Hello,

Our hospital group treats acute heart failure on a dozen wards. Nurses there weigh urine by hand, then work out the diuretic and the saline. We want a hand-pushed bedside cart that weighs the urine, doses the diuretic from a syringe and pumps saline back. We need 100 a year.

It must hold and weigh a 2 L urine bag (2.5 kg with fittings) and a 1 L saline bag (1.1 kg), and carry two spare 1 L bags. Urine has to run in by gravity from beds at 700 mm. Our 50 mL syringes have barrels of 29 to 32 mm and thumb pads of 28 to 32 mm. A stiff one takes 100 N for hours and 200 N at worst. Saline runs at up to 600 mL/h. The screen is our standard 10.1 inch touch computer, with VESA 75 holes.

The cart parks in a bay 650 mm wide and 600 mm deep, under a shelf at 1.9 m. One nurse lifts it over thresholds, so it may weigh 40 kg at most without fluids. It takes no more than 100 W at 230 V, and runs for an hour unplugged. IEC 60601-1 applies. Please mind its stability tests: a 10 degree slope, fully loaded, and a push of 15% of the cart's weight at 1.5 m. Staff wipe everything with alcohol, and bags drip.

Our own technicians do the repairs with hand tools. Changing the battery must not disturb the scales.

We can pay about 14,000 euros a cart, and 60,000 euros once for all tooling. The maker is a small medical-equipment workshop, where two fitters do all the assembly.

Regards,
Clinical engineering

The designer's answer:

## What the loads come to

Loaded, the cart carries about 5 kg of fluid. Three load cases size it:

- **Syringe:** 200 N on the plunger.
- **Handles:** I assume a 100 N pull. The grips are 882 mm above the column's foot, so the foot sees 88 N m.
- **Stability:** a push of 15% of the weight at 1.5 m needs 0.15 × 1,500 = 225 mm from the centre of mass to the wheels' contact line, whatever the cart weighs.

## Where the fluids go

Urine must fall from 700 mm, so its bag hangs low at the front. Saline hangs on a mast. Syringe and pump sit between them on a panel that leans back 8 degrees toward a standing nurse. Mains supply and battery stay low, behind the urine bag.

| Choice | Taken | Alternative | Why it loses |
|---|---|---|---|
| Urine bag | front bay, open below | hook on the cart's side | bedding and legs would lean on the bag and falsify the weight |
| Frame | one extruded spine | welded steel frame | needs a welding jig and a separate cable duct |
| Syringe drive | screw of 1 mm lead | rack with a 20 mm pinion | 200 N × 10 mm = 2 N m, nine times the motor's 0.22 N m, plus a brake |
| Skins | pressure forming | injection moulding | five moulds, up to 500 mm long, would not fit in 60,000 euros |
| Base | aluminium with separate iron ballast | all iron | iron is 2.7 times as dense, and its weight would sit in the walls, not where it is wanted |

The full urine bag is 246 mm wide and 90 mm thick. The bay leaves about 11 mm behind it and 14 mm on either side. The base is notched below, 268 mm wide, so a jug can stand under the drain.

## Standing up in a 600 mm bay

The castor stems stand 510 mm apart both ways. The ballast hangs under the base, and its two horns rise 52 mm into the front legs to bring weight forward.

With the castors trailing inward, the wheels touch the floor 20 mm inside the stems: 264 mm behind the axis, 206 mm in front of it and 235 mm to either side. Without fluids the cart weighs an estimated 36 kg, and its centre of mass lies 28 mm behind the axis. The urine bag hangs 48 mm in front of the axis, the saline bag 39 mm and the spares 160 mm behind it. The bags therefore move the centre of mass:

- **Furthest back**, with saline and spares but no urine: (36 × 28 + 1.1 × 39 + 2.2 × 160) / 39.3 = 36 mm behind the axis. That leaves 264 − 36 = 228 mm.
- **Furthest forward**, with urine only: (36 × 28 − 2.5 × 48) / 38.5 = 23 mm behind, or 21 mm with the door open. That leaves 206 + 21 = 227 mm.
- **Sideways**, with the door open and no saline: about 8 mm to the right. That leaves 235 − 8 = 227 mm.

The push test wants 225 mm. Stems 396 × 424 mm apart would leave only about 171 mm behind and 184 mm sideways. Stems 490 mm apart would do if the centre of mass stood still, but it wanders by 15 mm.

If front and rear castors both swing outward, the cart is 640 mm deep, past the bay. Rolled straight in, though, all castors trail one way, and the depth is 510 + 60 for the wheels at one end + 23 for the legs at the other = 593 mm.

## One spine, one plate

The spine is a 100 × 34 mm hollow section with I of about 190,000 mm⁴. At 88 N m it sees 88,200 × 17 / 190,000 = 8 MPa, and its own bending moves the grips 1.7 mm. A year's need is 87 m, or about 310 kg of profile.

Two 3 mm cheeks join the spine to a 5 mm chassis plate. The plate carries both drives, the door posts and the handles, so the syringe's 200 N closes inside it and the skins carry none of it.

## Pushing the syringe

A 26.6 mm bore gives 1.8 mm of travel per millilitre, so 50 mL takes 90 mm. The pusher has 123 mm.

The plunger's axis is 52 mm in front of the screw. At 200 N the bushes, 32 mm apart, therefore take 200 × 52 / 32 = 325 N at each end. At a friction of 0.15 that adds about 100 N, so the M8 × 1 screw, at a friction of 0.2 in its thread, needs about 0.3 N m. The NEMA 14 motor gives 0.22 N m, which 25:50 gears turn into 0.44 N m at the screw. The screw locks itself, so there is no brake. A button load cell between pusher and plunger finds blockages.

## Pumping saline

A bought four-roller head keeps saline inside its tube. It gives an estimated 0.8 mL a turn, so 600 mL/h is 12.5 rpm. Its NEMA 17 motor gives 0.43 N m against a peak of 0.41. That margin is thin, so the head's torque must be measured.

An air detector and a pressure sensor sit in the cartridge dock. A 0.2 bar valve on the outlet stops free flow when the pump's lid is open: the bag's head over a 700 mm bed is 0.94 m, or 0.09 bar.

## Weighing

Each bag in use hangs from a single-point load cell, 10 kg for urine and 5 kg for saline, with a set screw beneath as overload stop. The stops' gaps are only 0.1 and 0.03 mm, so they are set under a test weight. A 40 N tug on the urine hook stresses its arm, 20 × 15 mm at the root, to about 6 MPa (40 × 115 / 750).

## Screen and door

The touch computer bolts to its case on the 75 mm square. The tilt pivot slips at 1.5 N m. A 10 N press at the top edge, 143 mm away, takes 1.43 N m, so its hold is to be tested. The clear door stands 5 mm off the rim, so 4 mm lines pass under it.

## Materials and processes at 100 a year

| Pieces | Material | Process | What it asks of the shape |
|---|---|---|---|
| Base | A356 | sand casting, milled seats | 6 mm walls, 3 degrees of draft, one core |
| Ballast | cast iron | sand casting | draft, drilled in a jig |
| Spine | 6063-T6 | extrusion | lands and screw ports run its full length |
| Five large skins | PC-ABS V0 | pressure forming, routing | draft, no undercuts, bonded blocks for screws |
| Caps, covers, dock, pusher, screen case | PA12 | powder printing, paint | no tools, so lips and clips cost nothing extra |
| Chassis, head plate | 6061-T6 | laser, drilling | flat |
| Cheeks; power tray | 5052; galvanised steel | laser, brake | 2 to 3 mm sheet |
| Drive blocks, carriage, mounts | 6061-T6 | milling | bearing and rod seats in one set-up |
| Bag holder | PET | laser, hot bending | inner radii of 6 mm |
| Door | PC | routing | flat |

Bought: castors, motors, pump head, load cells, medical supply, battery, mains inlet and touch computer.

## Leads and lines

Mains stays low at the rear. Direct current and the urine reading rise inside the spine, through 14 mm holes. The urine line enters through a 6 mm slit, so it can be laid in without threading.

## Assembly and repair

Spine, ballast and castors go on the base. The power tray is built on the bench and screwed to the spine, then come the urine scale and cabinet. The pump unit is built complete on its chassis and joined to the spine by four M6 screws. Mast, screen, covers and door follow.

To change the battery, the technician takes out eight M4 screws for the bag holder and rear cover, then two for the strap. Seen from the front, the pack slides out to the left, and the urine scale is not touched.

## Check against the brief

- **Bags:** met on the two hooks, which weigh 2.5 kg on a 10 kg cell and 1.1 kg on a 5 kg one. How two full spares lie in the rear holder is to be tested. They are drawn at about 0.8 L each, and full ones may need it deeper.
- **700 mm beds:** met. The urine line's highest point is about 635 mm.
- **Syringe sizes:** met. The vee's ears, 33 mm apart, take barrels of 29 to 32 mm, the claws' tips, 25 mm apart, pads of 28 to 32 mm.
- **100 N lasting, 200 N peak:** met in torque, 0.44 N m against 0.3; the plastic nut's wear is to be tested.
- **600 mL/h:** to be tested. 12.5 rpm is little for a stepper, but the volume per turn is an estimate.
- **VESA 75:** met, by four M4 holes on a 75 mm square.
- **Size:** met when rolled straight in. 571 mm over the handles, 593 mm deep, 1,708 mm high, door shut. Castors swung sideways make it up to 640 mm wide. Only 7 mm of the bay's depth is left. Swung outward fore and aft, they make it 40 mm too deep: the hospital must say whether carts always roll straight in.
- **40 kg:** to be tested. The estimate is 36 kg, about 16.5 kg of it in base and ballast.
- **100 W:** to be tested. The rails' limits (motors 60 W, charger 17 W, the rest 14 W) make 91 W before losses, so charging may have to pause while both motors run.
- **One hour unplugged:** to be tested. 90 Wh over an assumed 50 W gives 1.8 h.
- **10 degree slope:** to be tested. A centre of mass about 0.46 m high shifts 81 mm, against 227 mm.
- **Push at 1.5 m:** not shown yet, to be tested. Loaded, the cart weighs 42 kg, so 62 N is asked, or 93 N m. At 227 mm it stands up to 42 kg × 9.81 × 0.227 m = 94 N m. That margin is thin, and rests on an estimated centre of mass, which must be measured. If it falls short, the castors need less trail.
- **Rest of IEC 60601-1:** to be tested.
- **Drips:** to be tested. The joints that face upward lap on sponge strips, and the housing floor drains.
- **Alcohol:** to be tested, above all on the PC door and PC-ABS skins.
- **Repair:** met for the battery. The control board's screws face the spine and need an L-key. Other repairs are still to be tried.
- **Price and tooling:** not costed; both need quotes before release. Formed skins, printed small pieces, sand castings and the bought pump head serve them.
- **Two fitters:** not shown. The hours a cart takes must be timed on the first one.

One more weak spot: running back, the pusher comes within a few millimetres of the recess's top wall, where the load cell feels no finger. The controller therefore runs it back only while a key on the screen is held, and stops it when the key is let go or the motor's encoder lags. The force it reaches by then must be measured.

design.py (build123d, millimetres) builds the pieces and their assembly, and ends with product, the parts list, where each made piece names the folder of its shop programs. Its other words: bodies: what moves as one, the first standing still; joins: how the copies of a body hold; joints: a tree, each at 0 in the pose drawn; stops: copies that meet at the end of a range; couples: gears, screws, belts and cables; rolls: how it runs on the floor; springs: their two ends; cables: drawn only; order: each copy with the way it comes from, and how far; show: about six seconds of the product at work; along: threaded on before the wire is fixed; bends: pressed aside as the other moves; limbs: a latch, tab or flap that bends as part of its piece; carries: the load of its use; yearly: how many are made in a year; spec: the ratings, loads, sizes and flows of such a product; turn: leaves its place by turning; drives: what moves each axis; tools: tool points with their payload. Part 1 of 4:

FILE: design.py
"""Bedside fluid-management console: a hand-pushed cart that weighs urine, doses a diuretic from a syringe and pumps saline.

+x is the front, +y the right as seen from the front, z up. Pieces of the pump housing lie in the panel's frame:
x across, y up the leaning panel, z out of it.
"""

import functools
import math
from collections import namedtuple

from build123d import *


X, Y, Z = Vector(1, 0, 0), Vector(0, 1, 0), Vector(0, 0, 1)
CUT = Mode.SUBTRACT
SIDES = (-1, 1)
Bore = namedtuple("Bore", "at along d depth kind", defaults=["through"])  # kind: through, blind, flat, sunk, seat, ream, ream blind, tap, tap blind

# ISO metric screws
PITCH = {3: 0.5, 4: 0.7, 5: 0.8, 6: 1, 8: 1.25, 12: 1.75}
TAP_DRILL = {3: 2.5, 4: 3.3, 5: 4.2, 6: 5, 8: 6.8, 12: 10.2}
CLEAR = {3: 3.4, 4: 4.5, 5: 5.5, 6: 6.6, 8: 9}
CAP_HEAD = {3: (5.5, 2.5), 4: (7, 3), 5: (8.5, 4), 6: (10, 5), 8: (13, 6)}  # across, key
BUTTON_HEAD = {3: (5.7, 1.65, 2), 4: (7.6, 2.2, 2.5), 5: (9.5, 2.75, 3), 6: (10.5, 3.3, 4)}  # across, high, key
NUT = {4: (7, 3.2, 5), 5: (8, 2.5, 2.5), 6: (10, 5.2, 7), 12: (18, 10.8, 14.4)}  # across flats, high, high with a nylon insert; M5 is a thin nut
SUNK_HEAD = 2.24  # ISO 10642, times d
STANDOFF_D, STANDOFF_L = 4.2, 12
CLINCH = {3: (4.2, 6.3, 1.5), 4: (5.4, 7.9, 2)}  # hole, across, high
LEAD_IN, PRESS = 0.3, 0.02
LEAD_BUSH, PLUG_HOLE = (5, 8.3, 5), 8  # bore, outside, length; a JST GH plug of four poles passes the hole, and the slit bush follows it
SEAL, SEAL_GAP, LAP_T = (6, 2), 1.4, 2  # sponge strip, the gap that squeezes it, and the lip that carries it
GLUE, BOND = 0.1, 0.3  # a thin glue line, and one that takes up a formed wall's scatter

# Castors
STEM_X, STEM_Y = (226, -284), 255
WHEEL_D, WHEEL_W, HUB_D, HOOD_W, TRAIL = 80, 15, 64, 25, 20
CASTOR_H, CASTOR_TURN, STEM_D, STEM_L = 88, -30, 12, 20
AXLE_Z = WHEEL_D / 2 - CASTOR_H

# Base: its origin lies on the plane of the castor seats. Plans are half outlines of (x, y, corner radius).
NOTCH = [(30, 134, 22)]
BASE_PLAN = [*NOTCH, (98, 137, 40), (251, 239, 15), (238, 284, 15), (-72, 157, 60), (-289, 283, 15), (-312, 246, 15), (-136, 100, 50)]
PLINTH_PLAN = [*NOTCH, (72, 135, 5), (72, 152, 6), (-26, 153, 20), (-117, 56, 12)]
BASE_H, PLINTH_H, BASE_RIM, BASE_WALL, BASE_DRAFT, BASE_EDGE = 62, 75, 2, 6, 3, 9
PLINTH_EDGE = 1  # chamfer round the milled top, wider than the cast wall strays
ROOM_PLAN = [*BASE_PLAN[:2], (228, 224, 15), (212, 273, 15), BASE_PLAN[4], (-264, 268, 15), (-290, 228, 15), BASE_PLAN[-1]]
PLINTH_ROOM = [(20, 132, 8), (-26, 138, 16), (-108, 52, 10)]
RIB_T, RIB_Z, SPINE_PAD_T = 5, 22, 20
BASE_RIBS = [((87, 169), 108, 110), ((-135, 160), 50, 130), ((-27, 22), 0, 130), ((-55, 76), 0, 190)]  # middle, direction, length
BALLAST_AT = [(x, s * y) for x, y in ((-42, 116), (0, 112)) for s in SIDES]
BALLAST_H, BALLAST_DRAFT, BALLAST_LIP = 33, 7, 5
BALLAST_RAMPS = (-134, -95, 45, 118)
BALLAST_POCKET = (-95, 14, 146, 25)  # rear, front, half width, depth
HORN_PLAN, HORN_H, HORN_GAP = [(98, 137, 15), (170, 185.5, 15), (155, 249.5, 15), (72, 215.5, 15)], 52, 3  # the ballast reaches up into the front legs

# Spine
SPINE_W, SPINE_D, SPINE_WALL, SPINE_LAND = 100, 34, 2.5, 7
SPINE_X, SPINE_TOP = -96, 1030
SPINE_FOOT = CASTOR_H + PLINTH_H
SPINE_FRONT, SPINE_REAR = SPINE_X + SPINE_D / 2, SPINE_X - SPINE_D / 2
SPINE_PORTS = [(a * 8.5, b * 41) for a in SIDES for b in SIDES]
HARNESS_Y, HARNESS_Z, HARNESS_D = 21, (452, 830), 14

# Urine cabinet: its pieces have their origin on the cart's axis at DECK
DECK, CABINET_H, SEAM_X, SEAM = 151, 437, -16, 0.5
CABINET_PLAN = [(124, 0, 700), (98, 147, 5), (63, 154.5, 25), (-50, 158, 0)]
BROW_Z, BROW_BACK = 397, 13
BAY_HALF, BAY_TOP, BAY_ARCH, BAY_BACK, BAY_FRONT, BAY_DRAFT = 140, 386, 25, -8, 93, 3
TUBE_SLIT = 6
BACK_X, BACK_HALF = -118, 58
CABINET_REAR_PLAN = [(10, 157.7, 0), (-28, 156, 20), (BACK_X, BACK_HALF, 14)]
LID_H, LID_WALL = 16, 2.5
SHELL_WALL, LINER_WALL, CABINET_REAR_WALL = 2.6, 2.5, 2.6
CABINET_COVER_Z, HOLDER_SCREW_Z = (215, 400, 540), (215, 400)
VENT_D, VENT_Y, CABINET_VENT_Z = 6, (78, 90, 102, 114), (370, 440)
INLET_WINDOW = (99, 131, 192, 286)  # y from, to, z from, to
HOLDER_HALF, HOLDER_DEEP, HOLDER_H, HOLDER_T, HOLDER_R, HOLDER_GAP = 68, 82, 280, 3, 6, 30
WASHER_D, WASHER_T = 14, 3
JAMB, JAMB_X, JAMB_Z = (20, 100), 77, (80, 306)
COLLAR_W, COLLAR_T = 4, 2

# Power tray: x across, y up from the floor, z forward from the spine
TRAY_T, TRAY_HALF, TRAY_LOW, TRAY_TOP, BEND_R = 2, 84, 170, 565, 2
ROOF_HALF, ROOF_ANGLE, ROOF_L = 78, 95, 42
TRAY_SCREW_Z = (330, 455, 556)
WING_Z, WING_ANGLE, WING_L, INLET_S, INLET_Z, EARTH_Z = (186, 292), 43, 62, 32, 224, 270
TABS, TAB_ROOT, TAB_L, TAB_SCREW = [*((s, z, 30) for s in SIDES for z in (345, 535)), (1, 177, 14)], 92.2, 70, 61  # side, height, width; they carry the rear cover's wings
EARTH_STUD_AT, EARTH_NECK, LUG_T = (62, 200), 6.4, 0.75
LINER_POSTS = [(s * 72, z) for s in SIDES for z in (331, 452)]
LINER_POST_L = BAY_BACK - LINER_WALL - WASHER_T + 0.5 - SPINE_FRONT - TRAY_T
SUPPLY, SUPPLY_Z, TERMINALS_Y = (159, 97, 38), 390, -12
SUPPLY_HOLES = [(a * 60, b * 38.5) for a in SIDES for b in SIDES]
BATTERY, STRAP_Z, STRAP_W, STRAP_SCREW, PAD_T = (78, 150, 23), 255, 40, 57, 3
POWER_BOARD, POWER_BOARD_AT = (60, 90), (46, 512)
SCALE_BOARD, URINE_BOARD_AT = (30, 50), (-42, 512)
BOARD_T, BOARD_INSET = 1.6, 4

# Urine scale: its pieces have their origin on the hook's axis, under the load cell
URINE_SCALE = Vector(41, 0, 505)
CELL_SIDE, CELL_GAP, STOP_GAPS = 12.7, 2, (0.1, 0.03)  # the overload stops' gaps: urine, saline
URINE_CELL, URINE_CELL_SCREWS, URINE_CELL_SPARE, STOP_X = (-75, 5), (-70, -55), -15, -8.5
ARM_W, ARM_T, ARM_NOSE, ARM_FOOT, ARM_SCREW_Z, ARM_COVER_X = 20, 13, 44, 10, (-26, 27), 30
ARM_COVER = (17, -23, 35, 49)  # half width, bottom, top, nose
HOOK_D, HOOK_SHANK, HOOK_R, HOOK_ANGLE, HOOK_TIP, HOOK_THREAD = 5, 49, 7, 125, 9, 16.5
SNAP_SPAN, SNAP_T, SNAP_L, BARB, BARB_RISE = 9, 1.2, 8, 0.8, 0.6  # a pair of the cartridges' hooks
URINE_SNAP_W, SALINE_SNAP_W, KEY_PIN = 8, 6, (4, 5, 16)  # the pin: across, long, off the middle
URINE_BAG = [(-278, 98, 8), (-270, 110, 28), (-252, 118, 41), (-215, 123, 45), (-170, 121, 45), (-130, 112, 41), (-98, 94, 32), (-76, 62, 22), (-60, 26, 13), (-44, 10, 7), (-22, 5, 3)]  # z, half width, half thickness

# Pump housing. Rows of the front: (z, half width, bottom, top, lower and upper corner radius, blend)
LEAN, PANEL_AT = 8, Vector(-14, 0, 913)
RIM_Z, PARTING = 52, -21
FRONT_ROWS = [(-36, 149.7, -264.7, 237.5, 10, 26, 0), (32, 146.2, -261.2, 234, 10, 26, 3), (RIM_Z, 140, -230, 222, 30, 32, 3.5), (RIM_Z, 128, -219, 213.5, 26, 27, 4.5), (0, 121, -186, 211, 24, 25, 5), (0, 110, -175, 200, 20, 20, 0)]
FRONT_WALL, REAR_WALL = 2.6, 2.6
# Rows of the rear: (height, inset, x of the shoulder, half width of the back, blend)
REAR_ROWS = [(650, 12, -29, 56, 0), (650, 0, -29, 56, 10), (945, 0, -50, 72, 25), (1015, 0, -72, 90, 25), (1144.5, 0, -72, 90, 28), (1144.5, 30, -72, 90, 0)]
REAR_HALF, FLOOR_SEAM, CAP_SEAM = 149, -228, 203
HOUSING_COVER_Z, FLOOR_SCREW_Z, HOUSING_VENT_V = (740, 960), 660, (-110, -40)
LID_SCREW_Z = (DECK + CABINET_H - LID_H / 2, FLOOR_SCREW_Z)
CHASSIS_FRONT, CHASSIS_T, CHASSIS_HALF, CHASSIS_LOW, CHASSIS_TOP = -6, 5, 141, -202, 215
CHASSIS_REAR = CHASSIS_FRONT - CHASSIS_T
CHASSIS_WINDOWS = [(-128, -62, -185, -95), (96, 128, -185, -40), (-22, 32, -148, -32), (-22, 30, 25, 105)]
GASKET_T, GASKET_BAND = 5, 5
FRONT_BLOCK, FRONT_SCREW_X, FRONT_SCREW_V = (24, 26), 134, (-150, 90)  # long, high
LAP, SKIRT, DRAIN_AT, DRAIN_D = 8.5, 7, (-55, 100), 5
STOP_AT, KEY_AT, BUTTON_D, BUTTON_HOLE = (22, 1072), (-68, 1048), 16, 16.2  # y and z on the back
STOP_TRAVEL, STOP_DEEP, KEY_TRAVEL, KEY_DEEP, NUT_PANEL = 4, 34, 2.5, 33, 2
CHEEK_T, CHEEK_IN, CHEEK_REAR, CHEEK_TOP, CHEEK_TAB = 3, 50.1, -105, 1128, 16
CHEEK_TABS, CHEEK_TAB_SCREWS = ((-200, -170), (40, 120)), (-193, -177, 50, 110)
CHEEK_SCREW_Z, CHEEK_SCREW_Y, HEAD_SCREW_X = (725, 1005), 36.5, (-92, -77)
GROMMET_AT, GROMMET_D = (12, 20), 20
CONTROL_BOARD, CONTROL_BOARD_AT, SALINE_BOARD_AT = (80, 150), (6, -90), (-85, 70)
SPEAKER_AT, SPEAKER_D, SPEAKER_LUGS = (-88, -55), 36, 24

# Handles: x runs out along the rod's root, y toward its bend
HANDLE_V, HANDLE_IN, HANDLE_ROOT, HANDLE_R, HANDLE_BEND, HANDLE_RISE, HANDLE_OUT = 131, 108, 33, 80, 10, 30, 113
ROD_D, GRIP_D, FLARE_D, SLEEVE_END, GRIP_END = 20, 33, 52, 48, 131
SADDLE, SADDLE_SCREWS = (32, 48, 25), [(a * 10, b * 17) for a in SIDES for b in SIDES]

# Saline pump: NEMA 17 face, four M3 on a 31 square, pilot 22
PUMP_AT, HEAD_W, HEAD_H, PUMP_LID_T = (-27, 160), 64, 45, 8
HEAD_BOSS, HEAD_SCREWS = (44, 60), [(a * 12, b * 26) for a in SIDES for b in SIDES]
LID_LEAD_AT = (PUMP_AT[0], PUMP_AT[1] - 26)  # the lead of the lid's switch
PUMP_LID_AXIS = (28, HEAD_H - PUMP_LID_T / 2)
TUBE_R, TUBE_Z, TUBE_V, ROLLERS = 20, 22, -8, 4
NEMA17, NEMA14 = (42.3, 48, 31, 4.5, 24), (35, 52, 26, 4, 22)  # side, length, pitch and depth of the M3 holes, shaft's length
PILOT_D, SHAFT_D, SHAFT_FLAT, ENCODER_L = 22, 5, 2, 12
DOCK_AT, DOCK, DOCK_BOSS, DOCK_SCREW, DOCK_SENSOR, DOCK_SLEEVE_D = (-42, -73), (34, 90, 18), (16, 82), 36, 19, 10
CARTRIDGE, LINE_D, LINE_BORE, NIPPLE_D, NIPPLE_L = (27, 86, 18), 4, 2.4, 6, 4
LINE_Z = CARTRIDGE[2] / 2 - 2
SENSOR, FORK, FORK_SLOT, PRESSURE_BUTTON, MEMBRANE = (20, 16, 12), (12, 10, 10.5), 3.2, (10, 0.4), (16, 1)  # the button: across, proud of the dock

# Syringe: 50 mL, Luer lock to ISO 80369-7
SYRINGE_AT, SYRINGE_D, SYRINGE_BORE, BARREL_L, FLANGE_T, PAD_V = Vector(72, 38, 22), 30, 26.6, 135, 3, 157
STROKE, PUSHER_FACE, PUSHER_W, THUMB_T = (-110, 13), 20, 36, 2.5
CLAW, CLAW_TIP, CLAW_Y, CLAW_SWING = (1.6, 10), 12.5, (-8.5, 25), 8  # they take pads of 28 to 32
TROUGH_ANGLE, EAR_GAP, FLANGE_SLOT, SLOT_LEAD_IN = 120, 33, 3.4, 2  # for barrels of 29 to 32
CRADLE_SCREW_V, CRADLE_BOSS_D = (-30, -85), 12
CLAMP_AT, CLAMP_D, CLAMP_SEAT, CLAMP_TOP, CLAMP_LIFT = (43, 5), 19, 10, 42, 6
CLAMP_SPRING, CLAMP_DROP = (1, 11, 22), 2  # wire, outside, fitted; the finger's travel past the barrel
TOOTH_W, TOOTH_DEEP, TOOTH_IN, CLAMP_MAGNET, CLAMP_MAGNET_R = 7, 3.5, 3.3, (4, 2), 6.3
PROBE, PROBE_AT, PROBE_TIP = (5, 12), (CLAMP_AT[0] - 9.5, CLAMP_AT[1]), -3.5
CLAMP_END = CHASSIS_REAR - 6.5

# Syringe drive: x across, y rearward, z up the screw from the bearing block's top
DRIVE_AT = Vector(80, 32, -30)
DRIVE_HALF, DRIVE_FRONT, DRIVE_REAR = 25, DRIVE_AT.Z - CHASSIS_REAR, 18
GUIDE_X, GUIDE_D, GUIDE_SEAT, GUIDE_TOP, BLOCK_T, TOP_BLOCK_Z, TOP_BLOCK_T = 17, 8, 8, 5, 15, 171, 10
BLOCK_SCREW_X, TOP_SCREW_X, BEARING, RING_PROUD, RETAINER_T, RETAINER_Y = 10, 19, (6, 19, 6), 0.2, 3, 13.5
SCREW_D, SCREW_LEAD, JOURNAL_D, SCREW_END, END_PLAY = 8, 1, 6, -38, 0.5
MODULE, WHEEL_TEETH, PINION_TEETH, BACKLASH, GEAR_Z = 0.6, 50, 25, 0.06, (-29, -23)
GEAR_CENTRES = MODULE * (WHEEL_TEETH + PINION_TEETH) / 2
CASE_Z, CASE_FLOOR, CASE_ROOM = -43, 3, 16.6
CASE_SCREWS, CASE_DOWELS = [(s * 21, y) for s in SIDES for y in (-14, 13)], [(s * 21, -6) for s in SIDES]
CARRIAGE_Z, CARRIAGE_L, CARRIAGE_Y = 117, 40, (-13, 15)
TONGUE_T, TONGUE_H, TONGUE_TIP, TONGUE_SCREW_V = 6, 24, 32, (171, 183)
NUT_D, NUT_L, NUT_FLANGE, NUT_SCREW_Y = 12, 20, (27, 4), 9.5
BUSH = (10, 10, 15, 1)  # outside, length, flange, flange's thickness
FORCE_CELL, FORCE_BUTTON = (12, 8), 2
SENSOR_BOARD, SENSOR_BOARD_T = (26, 196), 2

# Plugs, each on its board
POWER_PLUGS = {"supply": (10, -35), "battery": (-10, -35), "harness": (-23, -12), "scale": (-23, 22)}
SCALE_PLUGS = {"cell": (0, -19), "link": (0, 19)}
SENSOR_PLUGS = {"link": (4, -72), "force": (-6, -32)}
CONTROL_PLUGS = {"harness": (-14, -68), "clamp": (-25, 68), "screen": (-14, 68), "stop": (-2, 68), "lid": (13, 68), "key": (23, 68), "sensors": (-34, 48), "syringe motor": (-34, 16), "syringe encoder": (-34, -4),
                 "pump motor": (34, 52), "pump encoder": (34, 34), "scale": (34, 16), "air": (34, -2), "pressure": (34, -20), "speaker": (34, -38)}

# Door: its origin lies on the hinge's axis
DOOR_AXIS, HINGE_V, DOOR_OPEN = Vector(134, 0, 61), (-181, 172), 130
DOOR_EDGES, DOOR_T, DOOR_R = (-258, -4.5, -210, 223), 4, 28
HINGE_POST_D, HINGE_W, KNUCKLE_R, HINGE_SCREWS = 8, 18, 7.5, [(-19, s * 4.5) for s in SIDES]
BADGE_AT, BADGE_D = (-180, 139), 88
CATCH_AT, MAGNET = (-88, 217.5), (5, 2)

# Mast and saline scale
MAST_AT, MAST_D, MAST_WALL, MAST_Z = (-81, -86), 20, 2, (1074, 1676)
UPSTAND, MAST_COLLAR = (24, 3), (30, 3)
SOCKET_Z, SOCKET_HALF, SOCKET_SET_Z = (1068, CHEEK_TOP), 16, (1080, 1092)
SOCKET_SCREWS = [(s * 9, z) for s in SIDES for z in (1098, 1113)]
SOCKET_TIE_X, SOCKET_TIE_Y, PLATE_END = (-92, -80), -64, MAST_AT[1] + MAST_D / 2 + 1  # the head plate reaches over the socket, and is screwed down on it
SALINE_SCALE = Vector(MAST_AT[0] + 35, MAST_AT[1], 1688)
SALINE_CELL, SALINE_CELL_SCREW = (-47.5, 7.5), -40
MOUNT_X, MOUNT_HALF, MOUNT_SHELF, MOUNT_BOSS, MOUNT_GRIP = (-53, 14), 13, -10, -26, 6.5
HEAD_COVER_TOP = 20
SALINE_BAG = [(0, 52, 5), (10, 60, 16), (35, 64, 22), (90, 64, 23), (160, 63, 23), (220, 63, 20), (258, 65, 12), (282, 67, 4.5)]
SALINE_BAG_Z, BAG_EARS, PORT_Y, PORT_L = 1353, 322, 12, 24
SPARE_BAG_X, SPARE_BAG_SIZE = (-141, -178), (0.84, 0.74, 1.14)
CRADLE_Z, CRADLE, CRADLE_R, CRADLE_GAP, CRADLE_WALL, CRADLE_CLAMP_Z, CRADLE_EAR_X = 1342, (74, 170, 78), 32, 62, 2.5, (20, 58), -17

# Screen and its post
POST_AT, POST_D, POST_NECK, POST_Z = (-53, 92), 50, 26, (1152, 1187, 1246, 1280)  # foot, seam, head, top
POST_SEAL, POST_SEAL_SLOPE = (48, 10.5), 5.5  # across, thick at its rear
HEAD_PLATE_T, CAP_SCREWS = 10, [(-86, s * 16) for s in SIDES]
SPIGOT_D, SPIGOT_L, STUD_L, POST_BORE, CABLE_BORE, FOOT_PCD = 20, 22, 21, 34, PLUG_HOLE, 18
SWIVEL, SWIVEL_PIN_R, THRUST_T = (-8, 67), 20, 1  # with the tilt's stops, these keep the screen off the bag's cradle
TILT_AT, TILT, TILT_RANGE = Vector(POST_AT[0] + 40, POST_AT[1], 1263), 21, (5, 40)
SCREEN, SCREEN_R, SCREEN_UP, SCREEN_BACK, VESA = (172, 244, 14), 14, 21, 14, 75
LUG_W, EAR_T, EAR_R = 24, 6, 9

# Frames
PANEL_OUT, PANEL_UP = X.rotate(Axis.Y, -LEAN), Z.rotate(Axis.Y, -LEAN)
PANEL = Location(Plane(PANEL_AT, Y, PANEL_OUT))
TRAY = Location(Plane((SPINE_FRONT, 0, 0), Y, X))
DRIVE = PANEL * Location(Plane(DRIVE_AT, X, Y))
PUMP = PANEL * Pos(PUMP_AT)
DOOR = PANEL * Pos(DOOR_AXIS) * Rot(Y=DOOR_OPEN)
DISPLAY = Location(Plane(TILT_AT, Y, X.rotate(Axis.Y, -TILT)))
CASTORS = [Pos(x, s * STEM_Y, CASTOR_H) * Rot(Z=CASTOR_TURN) for x in STEM_X for s in SIDES]
HANDLES = [PANEL * Location(Plane((s * HANDLE_IN, HANDLE_V, PARTING), s * X, (s * X).cross((-Z).rotate(Axis.X, HANDLE_RISE)))) for s in SIDES]
HANDLE_END = Pos(HANDLE_ROOT, HANDLE_R) * Rot(Z=HANDLE_BEND) * Pos(0, -HANDLE_R)


def wing(root, along):
    """The outer face of a leg that is folded from the tray's side, so far along it."""
    return Pos(root, 0, TRAY_T + BEND_R) * Rot(Y=-WING_ANGLE) * Pos(along, 0, -TRAY_T - BEND_R) * Rot(Y=180)


WING = wing(TRAY_HALF, INLET_S)
TAB_FACES = [Pos(0, z) * Rot(Z=90 - 90 * s) * wing(TAB_ROOT, TAB_SCREW) for s, z, _ in TABS]


def corners(size, at=(0, 0)):
    """The four mounting holes of a board."""
    return [(at[0] + a * (size[0] / 2 - BOARD_INSET), at[1] + b * (size[1] / 2 - BOARD_INSET)) for a in SIDES for b in SIDES]


def square(pitch, at=(0, 0)):
    return [(at[0] + a * pitch / 2, at[1] + b * pitch / 2) for a in SIDES for b in SIDES]


# Holes, each in its piece's own frame
BASE_CASTOR_HOLES = [Bore((x, s * STEM_Y, 0), Z, STEM_D, STEM_L + 3, "tap blind") for x in STEM_X for s in SIDES]
BASE_BALLAST_HOLES = [Bore((x, y, 0), Z, 6, 14, "tap blind") for x, y in BALLAST_AT]
BASE_SPINE_HOLES = [Bore((SPINE_X + x, y, PLINTH_H), -Z, CLEAR[8], SPINE_PAD_T) for x, y in SPINE_PORTS]
BALLAST_HOLES = [Bore((x, y, -BALLAST_H), Z, 6, BALLAST_H, "sunk") for x, y in BALLAST_AT]

SPINE_FRONT_HOLES = [Bore((SPINE_D / 2, 0, z - SPINE_FOOT), -X, d, SPINE_LAND, "tap") for d, levels in ((5, TRAY_SCREW_Z), (6, [URINE_SCALE.Z + z for z in ARM_SCREW_Z])) for z in levels]
SPINE_REAR_HOLES = [Bore((-SPINE_D / 2, 0, z - SPINE_FOOT), X, 4, SPINE_LAND, "tap") for z in (*CABINET_COVER_Z, *LID_SCREW_Z, *HOUSING_COVER_Z)]
SPINE_SIDE_HOLES = [Bore((0, s * SPINE_W / 2, z - SPINE_FOOT), -s * Y, 6, 15, "tap") for s in SIDES for z in CHEEK_SCREW_Z]
SPINE_HOLES = [*SPINE_FRONT_HOLES, *SPINE_REAR_HOLES, *SPINE_SIDE_HOLES, *(Bore((x, y, 0), Z, 8, 22, "tap blind") for x, y in SPINE_PORTS),
               *(Bore((SPINE_D / 2, HARNESS_Y, z - SPINE_FOOT), -X, HARNESS_D, SPINE_WALL) for z in HARNESS_Z)]

TRAY_STANDOFFS = [*corners(POWER_BOARD, POWER_BOARD_AT), *corners(SCALE_BOARD, URINE_BOARD_AT)]
STRAP_HOLES = [Bore((s * STRAP_SCREW, STRAP_Z, 0), Z, CLEAR[4], TRAY_T) for s in SIDES]
TAB_HOLES = [Bore(face.position, -Plane(face).z_dir, CLINCH[4][0], TRAY_T) for face in TAB_FACES]
WING_SCREWS = [TRAY * face * Pos(Z=SPINE_REAR - BACK_X) for face in TAB_FACES]
WING_HOLES = [Bore(screw.position - Z * DECK, -Plane(screw).z_dir, 5.5, CABINET_REAR_WALL) for screw in WING_SCREWS]
INLET_HOLES = [Bore((WING * Pos(s * 20, INLET_Z)).position, -Z.rotate(Axis.Y, 180 - WING_ANGLE), CLINCH[3][0], TRAY_T) for s in SIDES]
LINER_POST_HOLES = [Bore((0, 0, 0), Z, 4, 11, "tap blind"), Bore((0, 0, LINER_POST_L), -Z, 4, 11, "tap blind")]

ARM_REAR = SPINE_FRONT + TRAY_T - URINE_SCALE.X
ARM_FOOT_HOLES = [Bore((ARM_REAR + ARM_FOOT, 0, z), -X, CLEAR[6], ARM_FOOT) for z in ARM_SCREW_Z]
ARM_HOLES = [*(Bore((x, 0, 0), -Z, CLEAR[4], ARM_T + CELL_GAP) for x in URINE_CELL_SCREWS), *(Bore((x, 0, -CELL_GAP), -Z, 4, ARM_T, "tap") for x in (STOP_X, ARM_COVER_X)),
             Bore((0, 0, -CELL_GAP), -Z, HOOK_D + 2 * CELL_GAP, ARM_T)]
MAST_X = MAST_AT[0] - SALINE_SCALE.X
MOUNT_LEAD = Bore((MAST_X + 6.5, 6, MOUNT_BOSS), Z, PLUG_HOLE, -MOUNT_BOSS - CELL_GAP)  # comes up beside the cell
MOUNT_HOLES = [Bore((SALINE_CELL_SCREW, 0, 0), -Z, CLEAR[5], MOUNT_GRIP), Bore((STOP_X, 0, -CELL_GAP), -Z, 4, -MOUNT_SHELF - CELL_GAP, "tap"),
               Bore((0, 0, -CELL_GAP), -Z, HOOK_D + 2 * CELL_GAP, -MOUNT_SHELF - CELL_GAP)]
MOUNT_SEAT = Bore((MAST_X, 0, MOUNT_BOSS), Z, MAST_D + 0.1, MAST_Z[1] - SALINE_SCALE.Z - MOUNT_BOSS, "seat")
MOUNT_SINK = Bore((SALINE_CELL_SCREW, 0, MOUNT_BOSS), Z, 9, -MOUNT_BOSS - MOUNT_GRIP, "flat")
MOUNT_SET_HOLE = Bore((MOUNT_X[0], 0, MOUNT_BOSS + 7), X, 6, 8.5, "tap")
MOUNT_COVER_HOLE = Bore((MOUNT_X[1], 0, (MOUNT_SHELF - CELL_GAP) / 2), -X, 3, 6, "tap blind")

DRIVE_SCREWS = [Bore((DRIVE_AT.X + s * x, DRIVE_AT.Y + z, CHASSIS_FRONT), -Z, 4, CHASSIS_T, "sunk") for s in SIDES for x, z in ((BLOCK_SCREW_X, -BLOCK_T / 2), (TOP_SCREW_X, TOP_BLOCK_Z + TOP_BLOCK_T / 2))]
SADDLE_AT = [(s * (HANDLE_IN + SADDLE[0] / 2), HANDLE_V) for s in SIDES]
HANDLE_SCREWS = [Bore((x + a, y + b, CHASSIS_FRONT), -Z, 5, CHASSIS_T, "sunk") for x, y in SADDLE_AT for a, b in SADDLE_SCREWS]
PUMP_MOTOR_SCREWS = [Bore((x, y, CHASSIS_FRONT), -Z, 3, CHASSIS_T, "sunk") for x, y in square(NEMA17[2], PUMP_AT)]
PUMP_HEAD_SCREWS = [Bore((PUMP_AT[0] + x, PUMP_AT[1] + y, CHASSIS_REAR), Z, CLEAR[3], CHASSIS_T) for x, y in HEAD_SCREWS]
HINGE_POST_SCREWS = [Bore((DOOR_AXIS.X, v, CHASSIS_REAR), Z, CLEAR[4], CHASSIS_T) for v in HINGE_V]
FRONT_SCREWS = [Bore((s * FRONT_SCREW_X, v, CHASSIS_REAR), Z, CLEAR[4], CHASSIS_T) for s in SIDES for v in FRONT_SCREW_V]
CHEEK_TAPS = [Bore((s * CHEEK_SCREW_Y, v, CHASSIS_REAR), Z, 4, CHASSIS_T, "tap") for s in SIDES for v in CHEEK_TAB_SCREWS]
DOCK_TAPS = [Bore((DOCK_AT[0], DOCK_AT[1] + s * DOCK_SCREW, CHASSIS_FRONT), -Z, 3, CHASSIS_T, "tap") for s in SIDES]
CRADLE_TAPS = [Bore((SYRINGE_AT.X, v, CHASSIS_FRONT), -Z, 3, CHASSIS_T, "tap") for v in CRADLE_SCREW_V]
CLAMP_TAP = Bore((*CLAMP_AT, CHASSIS_FRONT), -Z, 4, CHASSIS_T, "tap")
CHASSIS_STANDOFFS = [*corners(CONTROL_BOARD, CONTROL_BOARD_AT), *corners(SCALE_BOARD, SALINE_BOARD_AT), *((SPEAKER_AT[0], SPEAKER_AT[1] + s * SPEAKER_LUGS) for s in SIDES)]
CHASSIS_HOLES = [*DRIVE_SCREWS, *HANDLE_SCREWS, *PUMP_MOTOR_SCREWS, *PUMP_HEAD_SCREWS, *HINGE_POST_SCREWS, *FRONT_SCREWS, *CHEEK_TAPS, *DOCK_TAPS, *CRADLE_TAPS, CLAMP_TAP,
                 Bore((*LID_LEAD_AT, CHASSIS_FRONT), -Z, PLUG_HOLE, CHASSIS_T), Bore((*PROBE_AT, CHASSIS_FRONT), -Z, PROBE[0] + GLUE, CHASSIS_T),
                 *(Bore((x, y, CHASSIS_FRONT), -Z, STANDOFF_D, CHASSIS_T) for x, y in CHASSIS_STANDOFFS)]
TONGUE_V = DRIVE_AT.Y + CARRIAGE_Z + CARRIAGE_L - TONGUE_H
SLOT_V = (TONGUE_V + STROKE[0] - 3, TONGUE_V + TONGUE_H + STROKE[1] + 3)

GRIP_HOLE = Bore((0, 0, 0), Z, ROD_D + 0.2, HANDLE_OUT - SLEEVE_END + 2, "blind")
SADDLE_HOLES = [Bore((x, y, 0), Z, 5, 12.5, "tap blind") for x, y in SADDLE_SCREWS]
BEARING_BLOCK_TOP = [*(Bore((s * GUIDE_X, 0, -RING_PROUD), -Z, GUIDE_D - PRESS, GUIDE_SEAT - RING_PROUD, "ream blind") for s in SIDES), *(Bore((0, s * RETAINER_Y, -RING_PROUD), -Z, 3, 6, "tap blind") for s in SIDES)]
BEARING_BLOCK_UNDER = [*(Bore((x, y, -BLOCK_T), Z, 3, 8, "tap blind") for x, y in CASE_SCREWS), *(Bore((x, y, -BLOCK_T), Z, 3 - PRESS, 4, "ream blind") for x, y in CASE_DOWELS)]
SENSOR_BOARD_X, SHOULDER_D = 9, 16
BEARING_SEAT, TOP_SEAT = Bore((0, 0, -RING_PROUD), -Z, BEARING[1], 2 * BEARING[2] - RING_PROUD, "seat"), Bore((0, 0, 0), Z, BEARING[1] - PRESS, BEARING[2] + END_PLAY, "seat")
BEARING_BLOCK_SIDES = [*(Bore((s * BLOCK_SCREW_X, DRIVE_FRONT, -BLOCK_T / 2), Y, 4, 8, "tap blind") for s in SIDES), Bore((SENSOR_BOARD_X, DRIVE_REAR, -BLOCK_T / 2), -Y, 3, 6, "tap blind")]
TOP_BLOCK_HOLES = [Bore((s * GUIDE_X, 0, 0), Z, GUIDE_D + 0.02, GUIDE_TOP + END_PLAY, "ream blind") for s in SIDES]
TOP_BLOCK_SIDES = [*(Bore((s * TOP_SCREW_X, DRIVE_FRONT, TOP_BLOCK_T / 2), Y, 4, 8, "tap blind") for s in SIDES), Bore((SENSOR_BOARD_X, DRIVE_REAR, TOP_BLOCK_T / 2), -Y, 3, 6, "tap blind")]
RETAINER_HOLES = [Bore((0, s * RETAINER_Y, RETAINER_T), -Z, 3, RETAINER_T, "sunk") for s in SIDES]
CASE_H = -BLOCK_T - CASE_Z
CASE_HOLES = [*(Bore((x, y, 0), -Z, CLEAR[3], CASE_H) for x, y in CASE_SCREWS), *(Bore((x, y, 0), -Z, 3.05, 5, "ream blind") for x, y in CASE_DOWELS)]
CASE_MOTOR_HOLES = [Bore((x, y, CASE_FLOOR - CASE_H), -Z, CLEAR[3], CASE_FLOOR) for x, y in square(NEMA14[2], (0, GEAR_CENTRES))]
CASE_PILOT = Bore((0, GEAR_CENTRES, CASE_FLOOR - CASE_H), -Z, PILOT_D + 0.05, CASE_FLOOR)
TONGUE_X = SYRINGE_AT.X - DRIVE_AT.X
CARRIAGE_HOLES = [*(Bore((s * GUIDE_X, 0, 0), Z, BUSH[0], CARRIAGE_L, "ream") for s in SIDES), Bore((0, 0, 0), Z, NUT_D, CARRIAGE_L, "ream"), *(Bore((0, s * NUT_SCREW_Y, 0), Z, 3, 7, "tap blind") for s in SIDES)]
CARRIAGE_SIDES = [*(Bore((TONGUE_X, DRIVE_AT.Z - TONGUE_TIP, v - DRIVE_AT.Y - CARRIAGE_Z), Y, 3, 8, "tap blind") for v in TONGUE_SCREW_V), Bore((0, CARRIAGE_Y[1], CARRIAGE_L / 2), -Y, MAGNET[0] + 0.1, MAGNET[1], "blind")]
NUT_HOLES = [Bore((0, s * NUT_SCREW_Y, -NUT_FLANGE[1]), Z, 3, NUT_FLANGE[1], "sunk") for s in SIDES]
WHEEL_SET, PINION_SET = Bore((0, 8, 9.5), -Y, 3, 6, "tap"), Bore((0, 6.5, -3.5), -Y, 3, 5, "tap")

HINGE_POST_L = DOOR_AXIS.Z - CHASSIS_FRONT
HINGE_POST_FOOT, HINGE_POST_EYE = Bore((0, 0, 0), Z, 4, 9, "tap blind"), Bore((0, -HINGE_POST_D / 2, HINGE_POST_L), Y, 3 - PRESS, HINGE_POST_D, "ream")
LEAF_T, LEAF_SLOT, LEAF_TURN = 5.5, HINGE_POST_D + 0.4, DOOR_OPEN - 91  # the slot's floor clears the ball, and its edge meets the post at DOOR_OPEN
LEAF_EYE, LEAF_TAPS = Bore((0, HINGE_W / 2, 0), -Y, 3.1, HINGE_W), [Bore((x, y, 0), Z, 3, LEAF_T, "tap") for x, y in HINGE_SCREWS]
DOOR_HOLES = [Bore((x, v + y, -DOOR_T), Z, CLEAR[3], DOOR_T) for v in HINGE_V for x, y in HINGE_SCREWS]

SOCKET_FACE = -CHEEK_IN - CHEEK_T - MAST_AT[1]
SOCKET_SEAT, SOCKET_WAY = Bore((0, 0, 0), -Z, MAST_D + 0.1, SOCKET_Z[1] - MAST_Z[0], "seat"), Bore((0, 0, 0), -Z, 12, SOCKET_Z[1] - SOCKET_Z[0])
SOCKET_HOLES = [*(Bore((x, SOCKET_FACE, z - SOCKET_Z[1]), -Y, 5, 10, "tap blind") for x, z in SOCKET_SCREWS), *(Bore((-SOCKET_HALF, 0, z - SOCKET_Z[1]), X, 6, 7.5, "tap") for z in SOCKET_SET_Z)]
SOCKET_TIES = [Bore((x - MAST_AT[0], SOCKET_TIE_Y - MAST_AT[1], 0), -Z, 4, 7, "tap blind") for x in SOCKET_TIE_X]
FOOT_SCREWS = [(FOOT_PCD / 2 * math.cos(math.radians(a)), FOOT_PCD / 2 * math.sin(math.radians(a))) for a in (0, 120, 240)]
PLATE_SCREWS = [Bore((x, s * CHEEK_SCREW_Y, HEAD_PLATE_T), -Z, 4, HEAD_PLATE_T, "sunk") for x in HEAD_SCREW_X for s in SIDES]
PLATE_TIES = [Bore((x, SOCKET_TIE_Y, HEAD_PLATE_T), -Z, 4, HEAD_PLATE_T, "sunk") for x in SOCKET_TIE_X]
PLATE_CABLE_X, PLATE_SLOT, PLATE_WAY = -86, 5, Bore((*POST_AT, HEAD_PLATE_T), -Z, CABLE_BORE, HEAD_PLATE_T)
PLATE_HOLES = [*PLATE_SCREWS, *PLATE_TIES, *(Bore((x, y, HEAD_PLATE_T), -Z, 4, HEAD_PLATE_T, "tap") for x, y in CAP_SCREWS)]
PLATE_FOOT_SCREWS = [Bore((POST_AT[0] + x, POST_AT[1] + y, 0), Z, 4, HEAD_PLATE_T, "sunk") for x, y in FOOT_SCREWS]
FOOT_Z = CHEEK_TOP + HEAD_PLATE_T
FOOT_HOLES = [*(Bore((x, y, 0), Z, 4, 12, "tap blind") for x, y in FOOT_SCREWS), Bore((-SWIVEL_PIN_R, 0, POST_Z[1] - FOOT_Z), -Z, 4 - PRESS, 7, "ream blind")]
POST_L = POST_Z[2] - POST_Z[1] - THRUST_T
POST_HOLE = Bore((0, POST_D / 2 - 0.8, POST_L - 7), -Y, CLEAR[3], 8)


# ---------------------------------------------------------------- features that many pieces share


def block(x, y, z, radius=0, axis=Axis.Z, mode=Mode.ADD):
    """A box between two x, two y and two z, its edges along axis rounded."""
    solid = Solid.make_box(x[1] - x[0], y[1] - y[0], z[1] - z[0], Plane((x[0], y[0], z[0])))
    add(solid.fillet(radius, solid.edges().filter_by(axis)) if radius else solid, mode=mode)


def peg(d, at, along, length, mode=Mode.ADD):
    add(Solid.make_cylinder(d / 2, length, Plane(at, z_dir=along)), mode=mode)


def turned(*profile, at=Plane.XY):
    """The solid that a profile of (radius, z) sweeps about z."""
    return at * Solid.revolve(Face(Wire.make_polygon([(r, 0, z) for r, z in profile])), 360, Axis.Z)


def span(size, middle=0):
    return middle - size / 2, middle + size / 2


def point_depth(d):
    return d / 2 / math.tan(math.radians(59))


def drill(holes):
    """Sinks each Bore: blind ones end in the drill's point, and a blind thread has three pitches of core hole beyond it."""
    tools = []
    for hole in holes:
        r, deep = hole.d / 2, hole.depth
        if hole.kind == "tap blind":
            core, end = TAP_DRILL[hole.d] / 2, deep + 3 * PITCH[hole.d]
            profile = [(r, -1), (r, deep), (core, deep), (core, end), (0, end + point_depth(2 * core))]
        elif hole.kind == "ream blind":
            profile = [(r, -1), (r, deep), (r - 0.1, deep), (r - 0.1, deep + 0.7), (0, deep + 0.7 + point_depth(hole.d - 0.2))]
        elif hole.kind == "blind":
            profile = [(r, -1), (r, deep), (0, deep + point_depth(hole.d))]
        elif hole.kind == "sunk":
            head, r = SUNK_HEAD * r, CLEAR[hole.d] / 2
            profile = [(head, -1), (head, 0), (r, head - r), (r, deep + 1), (0, deep + 1)]
        else:
            end = deep + (hole.kind not in ("flat", "seat"))
            profile = [(r, -1), (r, end), (0, end)]
        if "ream" in hole.kind or hole.kind == "seat":
            profile[:1] = [(r + LEAD_IN, -1), (r + LEAD_IN, 0), (r, LEAD_IN)]
        tools.append(turned((0, -1), *profile, at=Plane(hole.at, z_dir=hole.along)))
    add(tools, mode=CUT)


def outline(points, plane=Plane.XY):
    """A closed outline through (x, y, corner radius), as a face on plane."""
    marks = []
    for before, (x, y, r), after in zip(points[-1:] + points, points, points[1:] + points[:1]):
        corner = Vector(x, y)
        a, b = ((Vector(*p[:2]) - corner).normalized() for p in (before, after))
        half = math.radians(a.get_angle(b)) / 2
        marks.append([corner + a * (r / math.tan(half)), corner + (a + b).normalized() * (r / math.sin(half) - r), corner + b * (r / math.tan(half))] if r else [corner])
    edges = []
    for mark, following in zip(marks, marks[1:] + marks[:1]):
        edges += [Edge.make_three_point_arc(*mark)] if len(mark) > 1 else []
        edges.append(Edge.make_line(mark[-1], following[0]))
    return plane * Face(Wire(edges))


def mirrored(half):
    """The whole of a half outline that runs anticlockwise on the side of +y."""
    return [*half, *((x, -y, r) for x, y, r in half[::-1] if y)]


def inset(points, by):
    """An anticlockwise outline moved inward."""
    moved = []
    for before, (x, y, r), after in zip(points[-1:] + points, points, points[1:] + points[:1]):
        a, b = (Z.cross(Vector(q[0] - p[0], q[1] - p[1])).normalized() for p, q in ((before, (x, y)), ((x, y), after)))
        step = (a + b) * (by / (1 + a.dot(b)))
        moved.append((x + step.X, y + step.Y, r and max(r - math.copysign(1, a.cross(b).Z) * by, 1)))
    return moved


def oblong(x, y, radius, plane=Plane.XY):
    return outline([(x[0], y[0], radius), (x[1], y[0], radius), (x[1], y[1], radius), (x[0], y[1], radius)], plane)


def skin(rows, section):
    """A solid lofted through section(*row). A row's last figure blends its crease over that length; its first two give the profile."""
    mix = lambda a, b, t: tuple(p + (q - p) * t for p, q in zip(a, b))
    runs, last = [], rows[0][:-1]
    for before, (*row, blend), after in zip(rows, rows[1:], rows[2:]):
        a, b = (mix(row, other, blend / math.dist(row[:2], other[:2])) for other in (before, after))
        runs += [[last, a], [a, mix(mix(a, b, 0.5), row, 0.5), b]] if blend else [[last, a]]
        last = b
    runs.append([last, rows[-1][:-1]])
    faces = [section(*runs[0][0]), section(*runs[-1][-1])]
    for run in runs:
        faces += Shell.make_loft([section(*row).outer_wire() for row in run], ruled=len(run) == 2).faces()
    return Solid(Shell(faces)).fix()


def flange(plane, start, end, t, radius, angle, leg, corner=0):
    """Folds a leg from the edge start-end of a sheet whose underside lies on plane, the sheet to the left of the edge; + folds up. Gives the leg's plane: x along the edge, the leg toward -y."""
    a, b = (plane.from_local_coords(p) for p in (start, end))
    root, length = Plane(a, b - a, plane.z_dir), (b - a).length
    axis = Axis(a + plane.z_dir * (t + radius if angle > 0 else -radius), (a - b) * angle)
    add(Solid.revolve(root * Face(Wire.make_polygon([(0, 0, 0), (length, 0, 0), (length, 0, t), (0, 0, t)])), abs(angle), axis))
    folded = Plane(axis.position + (a - axis.position).rotate(Axis((0, 0, 0), axis.direction), abs(angle)), root.x_dir, plane.z_dir.rotate(Axis((0, 0, 0), axis.direction), abs(angle)))
    extrude(outline([(0, 0, 0), (0, -leg, corner), (length, -leg, corner), (length, 0, 0)], folded), t, folded.z_dir)
    return folded


def gear_teeth(teeth):
    """Involute teeth of 20 degrees, one of them on +x."""
    pitch, angle = MODULE * teeth / 2, math.radians(20)
    base, root, tip = pitch * math.cos(angle), pitch - 1.25 * MODULE, pitch + MODULE
    involute = lambda a: math.tan(a) - a
    half = lambda r: (math.pi * MODULE / 2 - BACKLASH) / 2 / pitch + involute(angle) - involute(math.acos(min(base / r, 1)))
    polar = lambda r, a: Vector(r * math.cos(a), r * math.sin(a))
    radii, step, edges = [root + (tip - root) * k / 2 for k in range(3)], 2 * math.pi / teeth, []
    for middle in (k * step for k in range(teeth)):
        up, down = ([polar(r, middle + s * half(r)) for r in radii] for s in SIDES)
        edges += [Edge.make_three_point_arc(*up), Edge.make_three_point_arc(up[-1], polar(tip, middle), down[-1]), Edge.make_three_point_arc(*down[::-1]),
                  Edge.make_three_point_arc(down[0], polar(root, middle + step / 2), polar(root, middle + step - half(root)))]
    return Face(Wire(edges))


# ---------------------------------------------------------------- standard parts


def key_socket(across, top, depth):
    with BuildSketch(Plane.XY.offset(top)) as hexagon:
        RegularPolygon(across / 2, 6, major_radius=False)
    extrude(hexagon.sketch, -depth, mode=CUT)


def shank(d, length):
    return [(0, -length), (d / 2 - 0.6 * PITCH[d], -length), (d / 2, 0.6 * PITCH[d] - length)]


@functools.cache
def make_cap_screw(d, length):
    across, key = CAP_HEAD[d]
    with BuildPart() as screw:
        add(turned(*shank(d, length), (d / 2, 0), (across / 2, 0), (across / 2, 0.9 * d), (across / 2 - 0.1 * d, d), (0, d)))
        key_socket(key, d, 0.55 * d)
    return screw.part


@functools.cache
def make_button_screw(d, length):
    across, high, key = BUTTON_HEAD[d]
    with BuildPart() as screw:
        with BuildSketch(Plane.XZ):
            with BuildLine():
                Polyline((0.4 * d, high), (0, high), *shank(d, length), (d / 2, 0), (across / 2, 0), (across / 2, 0.15 * high))
                RadiusArc((across / 2, 0.15 * high), (0.4 * d, high), -0.7 * across)
            make_face()
        revolve(axis=Axis.Z)
        key_socket(key, high, 0.7 * high)
    return screw.part


@functools.cache
def make_sunk_screw(d, length):
    head = SUNK_HEAD * d / 2
    with BuildPart() as screw:
        add(turned(*shank(d, length), (d / 2, d / 2 - head), (head, 0), (0, 0)))
        key_socket(BUTTON_HEAD[d][2], 0, 0.4 * d)
    return screw.part


@functools.cache
def make_set_screw(d, length):
    with BuildPart() as screw:
        add(turned(*shank(d, length), (d / 2, 0), (0, 0)))
        key_socket(d / 2, 0, 0.45 * d)
    return screw.part


@functools.cache
def make_nut(d, nylon=False):
    across, high, locked = NUT[d]
    with BuildPart() as nut:
        with BuildSketch():
            RegularPolygon(across / 2, 6, major_radius=False)
        extrude(amount=high)
        add(turned((0, 0), (across / 2, 0), (0.6 * across, 0.07 * across), (0.6 * across, high - 0.07 * across), (across / 2, high), (0, high)), mode=Mode.INTERSECT)
        if nylon:
            add(turned((0, high), (0.47 * across, high), (0.4 * across, locked), (0, locked)))
        peg(d, (0, 0, 0), Z, locked, CUT)
    return nut.part


@functools.cache
def make_ring(bore, outside, thickness):
    """Washers, standoffs and spacers."""
    with BuildPart() as ring:
        with BuildSketch():
            Circle(outside / 2)
            Circle(bore / 2, mode=CUT)
        extrude(amount=thickness)
    return ring.part


@functools.cache
def make_insert(d, length):
    with BuildPart() as insert:
        add(turned((d / 2, 0), (d / 2 + 0.5, 0), (d / 2 + 0.5, -length), (d / 2, -length)))
    return insert.part


@functools.cache
def make_pin(d, length, edge=0.3):
    """Dowel pins, guide rods and disc magnets."""
    with BuildPart() as pin:
        peg(d, (0, 0, 0), Z, length)
        chamfer(pin.edges().filter_by(GeomType.CIRCLE), edge)
    return pin.part


@functools.cache
def make_clinch_nut(d):
    hole, across, high = CLINCH[d]
    with BuildPart() as nut:
        add(turned((d / 2, -0.9), (hole / 2, -0.9), (hole / 2, 0), (across / 2, 0), (across / 2, high), (d / 2, high)))
    return nut.part


def make_grommet():
    r, rim = GROMMET_D / 2, GROMMET_D / 2 + 2.5
    with BuildPart() as grommet:
        add(turned((r - 2, -3), (r - 0.5, -3), (r + 0.6, -1), (r + 0.6, 0), (r, 0), (r, CHEEK_T), (rim, CHEEK_T), (rim, CHEEK_T + 2), (r - 2, CHEEK_T + 2)))
    return grommet.part


def make_inner_ring():
    with BuildPart() as ring:
        add(turned((BEARING[0] / 2, 0), (5.1, 0), (5.1, BEARING[2]), (BEARING[0] / 2, BEARING[2])))
    return ring.part


def make_outer_ring():
    r, wide = BEARING[1] / 2, BEARING[2]
    with BuildPart() as ring:  # with its shields and balls
        add(turned((5.15, 0.3), (7.8, 0.3), (7.8, 0), (r, 0), (r, wide), (7.8, wide), (7.8, wide - 0.3), (5.15, wide - 0.3)))
    return ring.part

def make_guide_bush():
    outside, length, rim, thick = BUSH
    with BuildPart() as bush:
        add(turned((GUIDE_D / 2 + 0.03, -thick), (rim / 2, -thick), (rim / 2, 0), (outside / 2, 0), (outside / 2, length - thick), (GUIDE_D / 2 + 0.03, length - thick)))
    return bush.part


def bare_board(size, holes, thickness=BOARD_T):
    with BuildPart() as board:
        with BuildSketch():
            RectangleRounded(*size, 2)
            with Locations(*holes):
                Circle(1.6, mode=CUT)
        extrude(amount=thickness)
    return board.part


# ---------------------------------------------------------------- base and castors


def boss(at, r, low, high):
    """A cast boss of radius r at z = 0, which widens upward."""
    draft = math.tan(math.radians(2))
    return turned((0, low), (r + low * draft, low), (r + high * draft, high), (0, high), at=Plane(at))


def room_outline():
    return outline(inset(mirrored(ROOM_PLAN), BASE_WALL), Plane.XY.offset(BASE_RIM))


def base_room():
    """The cored hollow under the base, between its ribs; the ends of the legs stay solid."""
    with BuildPart() as room:
        extrude(room_outline(), BASE_H - BASE_RIM - BASE_WALL, Z, taper=BASE_DRAFT)
        fillet(room.edges().group_by(Axis.Z)[-1], 4)
        extrude(outline(mirrored(PLINTH_ROOM), Plane.XY.offset(40)), PLINTH_H - BASE_WALL - 40, Z, taper=BASE_DRAFT)
        fillet(room.edges().group_by(Axis.Z)[-1], 4)
        extrude(oblong((-150, SPINE_FRONT + 4), span(SPINE_W + 16), 8, Plane.XY.offset(PLINTH_H - SPINE_PAD_T)), SPINE_PAD_T, Z, taper=-BASE_DRAFT, mode=CUT)
        for (x, y), turn, length in BASE_RIBS:
            for s in SIDES:
                with BuildSketch(Plane(Pos(x, s * y) * Rot(Z=s * turn) * Location(Plane.YZ))) as rib:
                    Polygon((-RIB_T / 2, RIB_Z), (RIB_T / 2, RIB_Z), (RIB_T / 2 + 1.5, PLINTH_H), (-RIB_T / 2 - 1.5, PLINTH_H), align=None)
                extrude(rib.sketch, length / 2, both=True, mode=CUT)
    return room.part


def base_body(stock=0):
    rim = Plane.XY.offset(BASE_RIM)
    with BuildPart() as body:
        extrude(outline(mirrored(BASE_PLAN), rim), BASE_H - BASE_RIM, Z, taper=BASE_DRAFT)
        fillet(body.edges().group_by(Axis.Z)[-1], BASE_EDGE)
        extrude(outline(mirrored(PLINTH_PLAN), rim), PLINTH_H + stock - BASE_RIM, Z, taper=BASE_DRAFT)
        add([boss(hole.at, 13, -stock, BASE_RIM + 1) for hole in BASE_CASTOR_HOLES])
    return body.part


def ballast_bosses(stock=0):
    return [boss(at, 8, -stock, PLINTH_H - 3) for at in BALLAST_AT]


def make_base():
    with BuildPart() as base:
        add(base_body())
        chamfer(base.faces().sort_by(Axis.Z)[-1].edges(), PLINTH_EDGE)
        add(base_room(), mode=CUT)
        add(ballast_bosses())
        drill([*BASE_CASTOR_HOLES, *BASE_BALLAST_HOLES, *BASE_SPINE_HOLES])
    return base.part


def ballast_body():
    rear, low_rear, low_front, front = BALLAST_RAMPS
    with BuildPart() as body:
        extrude(outline(inset(mirrored(BASE_PLAN), 3)), BALLAST_H, -Z, taper=BALLAST_DRAFT)
        with BuildSketch(Plane.XZ):
            Polygon((rear - 0.6, 7), (rear, -BALLAST_LIP), (low_rear, -BALLAST_H - 1), (low_front, -BALLAST_H - 1), (front, -BALLAST_LIP), (front + 0.6, 7), align=None)
        extrude(amount=300, both=True, mode=Mode.INTERSECT)
        with BuildPart() as horns:  # they bring the cart's weight forward
            extrude(outline(inset(HORN_PLAN, BASE_WALL + HORN_GAP)), HORN_H, Z, taper=BASE_DRAFT)
            fillet(horns.edges().group_by(Axis.Z)[-1], 3)
            mirror(about=Plane.XZ)
    return body.part


def pocket_outline():
    rear, front, half, _ = BALLAST_POCKET
    return oblong((rear, front), span(2 * half), 16)


def ballast_pocket():
    """Lightens the rear, and leaves a boss round each screw."""
    deep = BALLAST_POCKET[3]
    with BuildPart() as pocket:
        extrude(pocket_outline(), deep, -Z, taper=5)
        fillet(pocket.edges().group_by(Axis.Z)[0], 6)
        for at in BALLAST_AT:
            add(turned((0, 0), (9, 0), (10, 3 - deep), (13, -deep), (0, -deep), at=Plane(at)), mode=CUT)
    return pocket.part


def make_ballast():
    with BuildPart() as ballast:
        add(ballast_body())
        add(ballast_pocket(), mode=CUT)
        drill(BALLAST_HOLES)
    return ballast.part


def make_castor_stem():
    with BuildPart() as stem:
        add(turned((0, -28), (5, -28), (5, -4), (13, -4), (13, 0), (STEM_D / 2, 0), (STEM_D / 2, STEM_L - 1), (STEM_D / 2 - 1, STEM_L), (0, STEM_L)))
    return stem.part


def make_castor_hood():
    with BuildPart() as hood:
        peg(WHEEL_D - 8, (TRAIL, -HOOD_W / 2, AXLE_Z), Y, HOOD_W)
        block((-HOOD_W / 2, TRAIL + 14), span(HOOD_W), (AXLE_Z, -4), 9)
        block((TRAIL + 8, TRAIL + 38), span(HOOD_W - 4), (-23, -15), 3, Axis.Y)  # brake pedal
        peg(10.1, (0, 0, -28.5), Z, 30, CUT)
        peg(8.1, (TRAIL, -HOOD_W, AXLE_Z), Y, 2 * HOOD_W, CUT)
    return hood.part


def make_castor_hubs():
    inner, outer = HOOD_W / 2 + 0.5, HOOD_W / 2 + 0.5 + WHEEL_W
    half = [(4, inner), (HUB_D / 2, inner), (HUB_D / 2, outer - 0.5), (HUB_D / 2 - 3, outer + 0.8), (0, outer + 1.6)]
    with BuildPart() as hubs:
        add(turned(*((r, -z) for r, z in half[::-1]), *half))
    return hubs.part


def make_castor_tyre():
    with BuildPart() as tyre:
        add(make_ring(HUB_D, WHEEL_D, WHEEL_W))
        fillet(tyre.edges().filter_by(GeomType.CIRCLE).sort_by(SortBy.RADIUS)[-2:], 4)
    return tyre.part


def spine_outline(play=0, plane=Plane.XY):
    return outline(inset(mirrored([(SPINE_D / 2, SPINE_W / 2, 4), (-SPINE_D / 2, SPINE_W / 2, 8)]), -play), plane)


def spine_section():
    """Hollow extrusion with a land for threads in each long wall and four screw ports."""
    wall, land = SPINE_D / 2 - SPINE_WALL, SPINE_D / 2 - SPINE_LAND
    with BuildSketch() as section:
        add(spine_outline())
        add(outline(mirrored([(land, 6, 1.5), (wall, 9, 1.5), (wall, 35, 4), (-wall, 35, 4), (-wall, 9, 1.5), (-land, 6, 1.5)])), mode=CUT)
        with Locations(*SPINE_PORTS):
            Circle(TAP_DRILL[8] / 2, mode=CUT)
    return section.sketch


def make_spine():
    with BuildPart() as spine:
        extrude(spine_section(), SPINE_TOP - SPINE_FOOT, Z)
        drill(SPINE_HOLES)
    return spine.part


# ---------------------------------------------------------------- urine cabinet


@functools.cache
def cabinet_body(wall=0):
    """The cabinet's front, with a brow that leans back; its top rises 1.5 degrees toward the seam, for draft."""
    def section(z, back, by):
        plan = [(x - back * (x > 0), y, r) for x, y, r in CABINET_PLAN]
        return outline(inset(mirrored(plan), by), Plane(Pos(SEAM_X, 0, z) * Rot(Y=1.5) * Pos(-SEAM_X, 0)))
    top, lean = CABINET_H - wall, BROW_BACK * (1 - wall / (CABINET_H - BROW_Z))
    shift = wall * (math.hypot(BROW_BACK, CABINET_H - BROW_Z) / (CABINET_H - BROW_Z) - 1)
    rows = [(-30, 0, wall, 0), (BROW_Z - wall / 6, 0, wall, 0), (top - 4 + wall * 0.7, lean + shift - 1.3 + wall * 0.23, wall, 0), (top - 1.2 + wall * 0.2, lean + shift - 0.4, wall + 1.2 - wall * 0.2, 0), (top, lean + shift, wall + 4 - wall * 0.7, 0)]
    return skin(rows, section)


def bay_outline(x, half=BAY_HALF, wall=0):
    """The arch of the bay, across the cart at x; its half width takes in the wall."""
    draft = BAY_HALF - half + wall
    side, top, low = BAY_HALF - draft, BAY_TOP - draft, draft - 45
    return outline(inset([(-side, low, 12), (side, low, 12), (side, top, 12), (0, top + BAY_ARCH, 560), (-side, top, 12)], -wall), Plane.YZ.offset(x))


def make_cabinet_shell():
    with BuildPart() as shell:
        add(cabinet_body())
        add(cabinet_body(SHELL_WALL), mode=CUT)
        block((SEAM_X, 150), span(400), (0, 500), mode=Mode.INTERSECT)
        extrude(bay_outline(BAY_FRONT), 40, X, mode=CUT)
        block((BAY_FRONT + 2, 150), span(TUBE_SLIT), (BAY_TOP, 500), mode=CUT)  # way in for the urine line
    return shell.part


@functools.cache
def bay_body(wall=0):
    taper = math.tan(math.radians(BAY_DRAFT))
    row = lambda x, by, blend: (x, BAY_HALF - (BAY_FRONT - x) * taper + by, by, blend)
    return skin([row(BAY_BACK - wall, -9, 0), row(BAY_BACK - wall, wall, 7 + wall), row(BAY_FRONT + 12, wall, 0)], bay_outline)
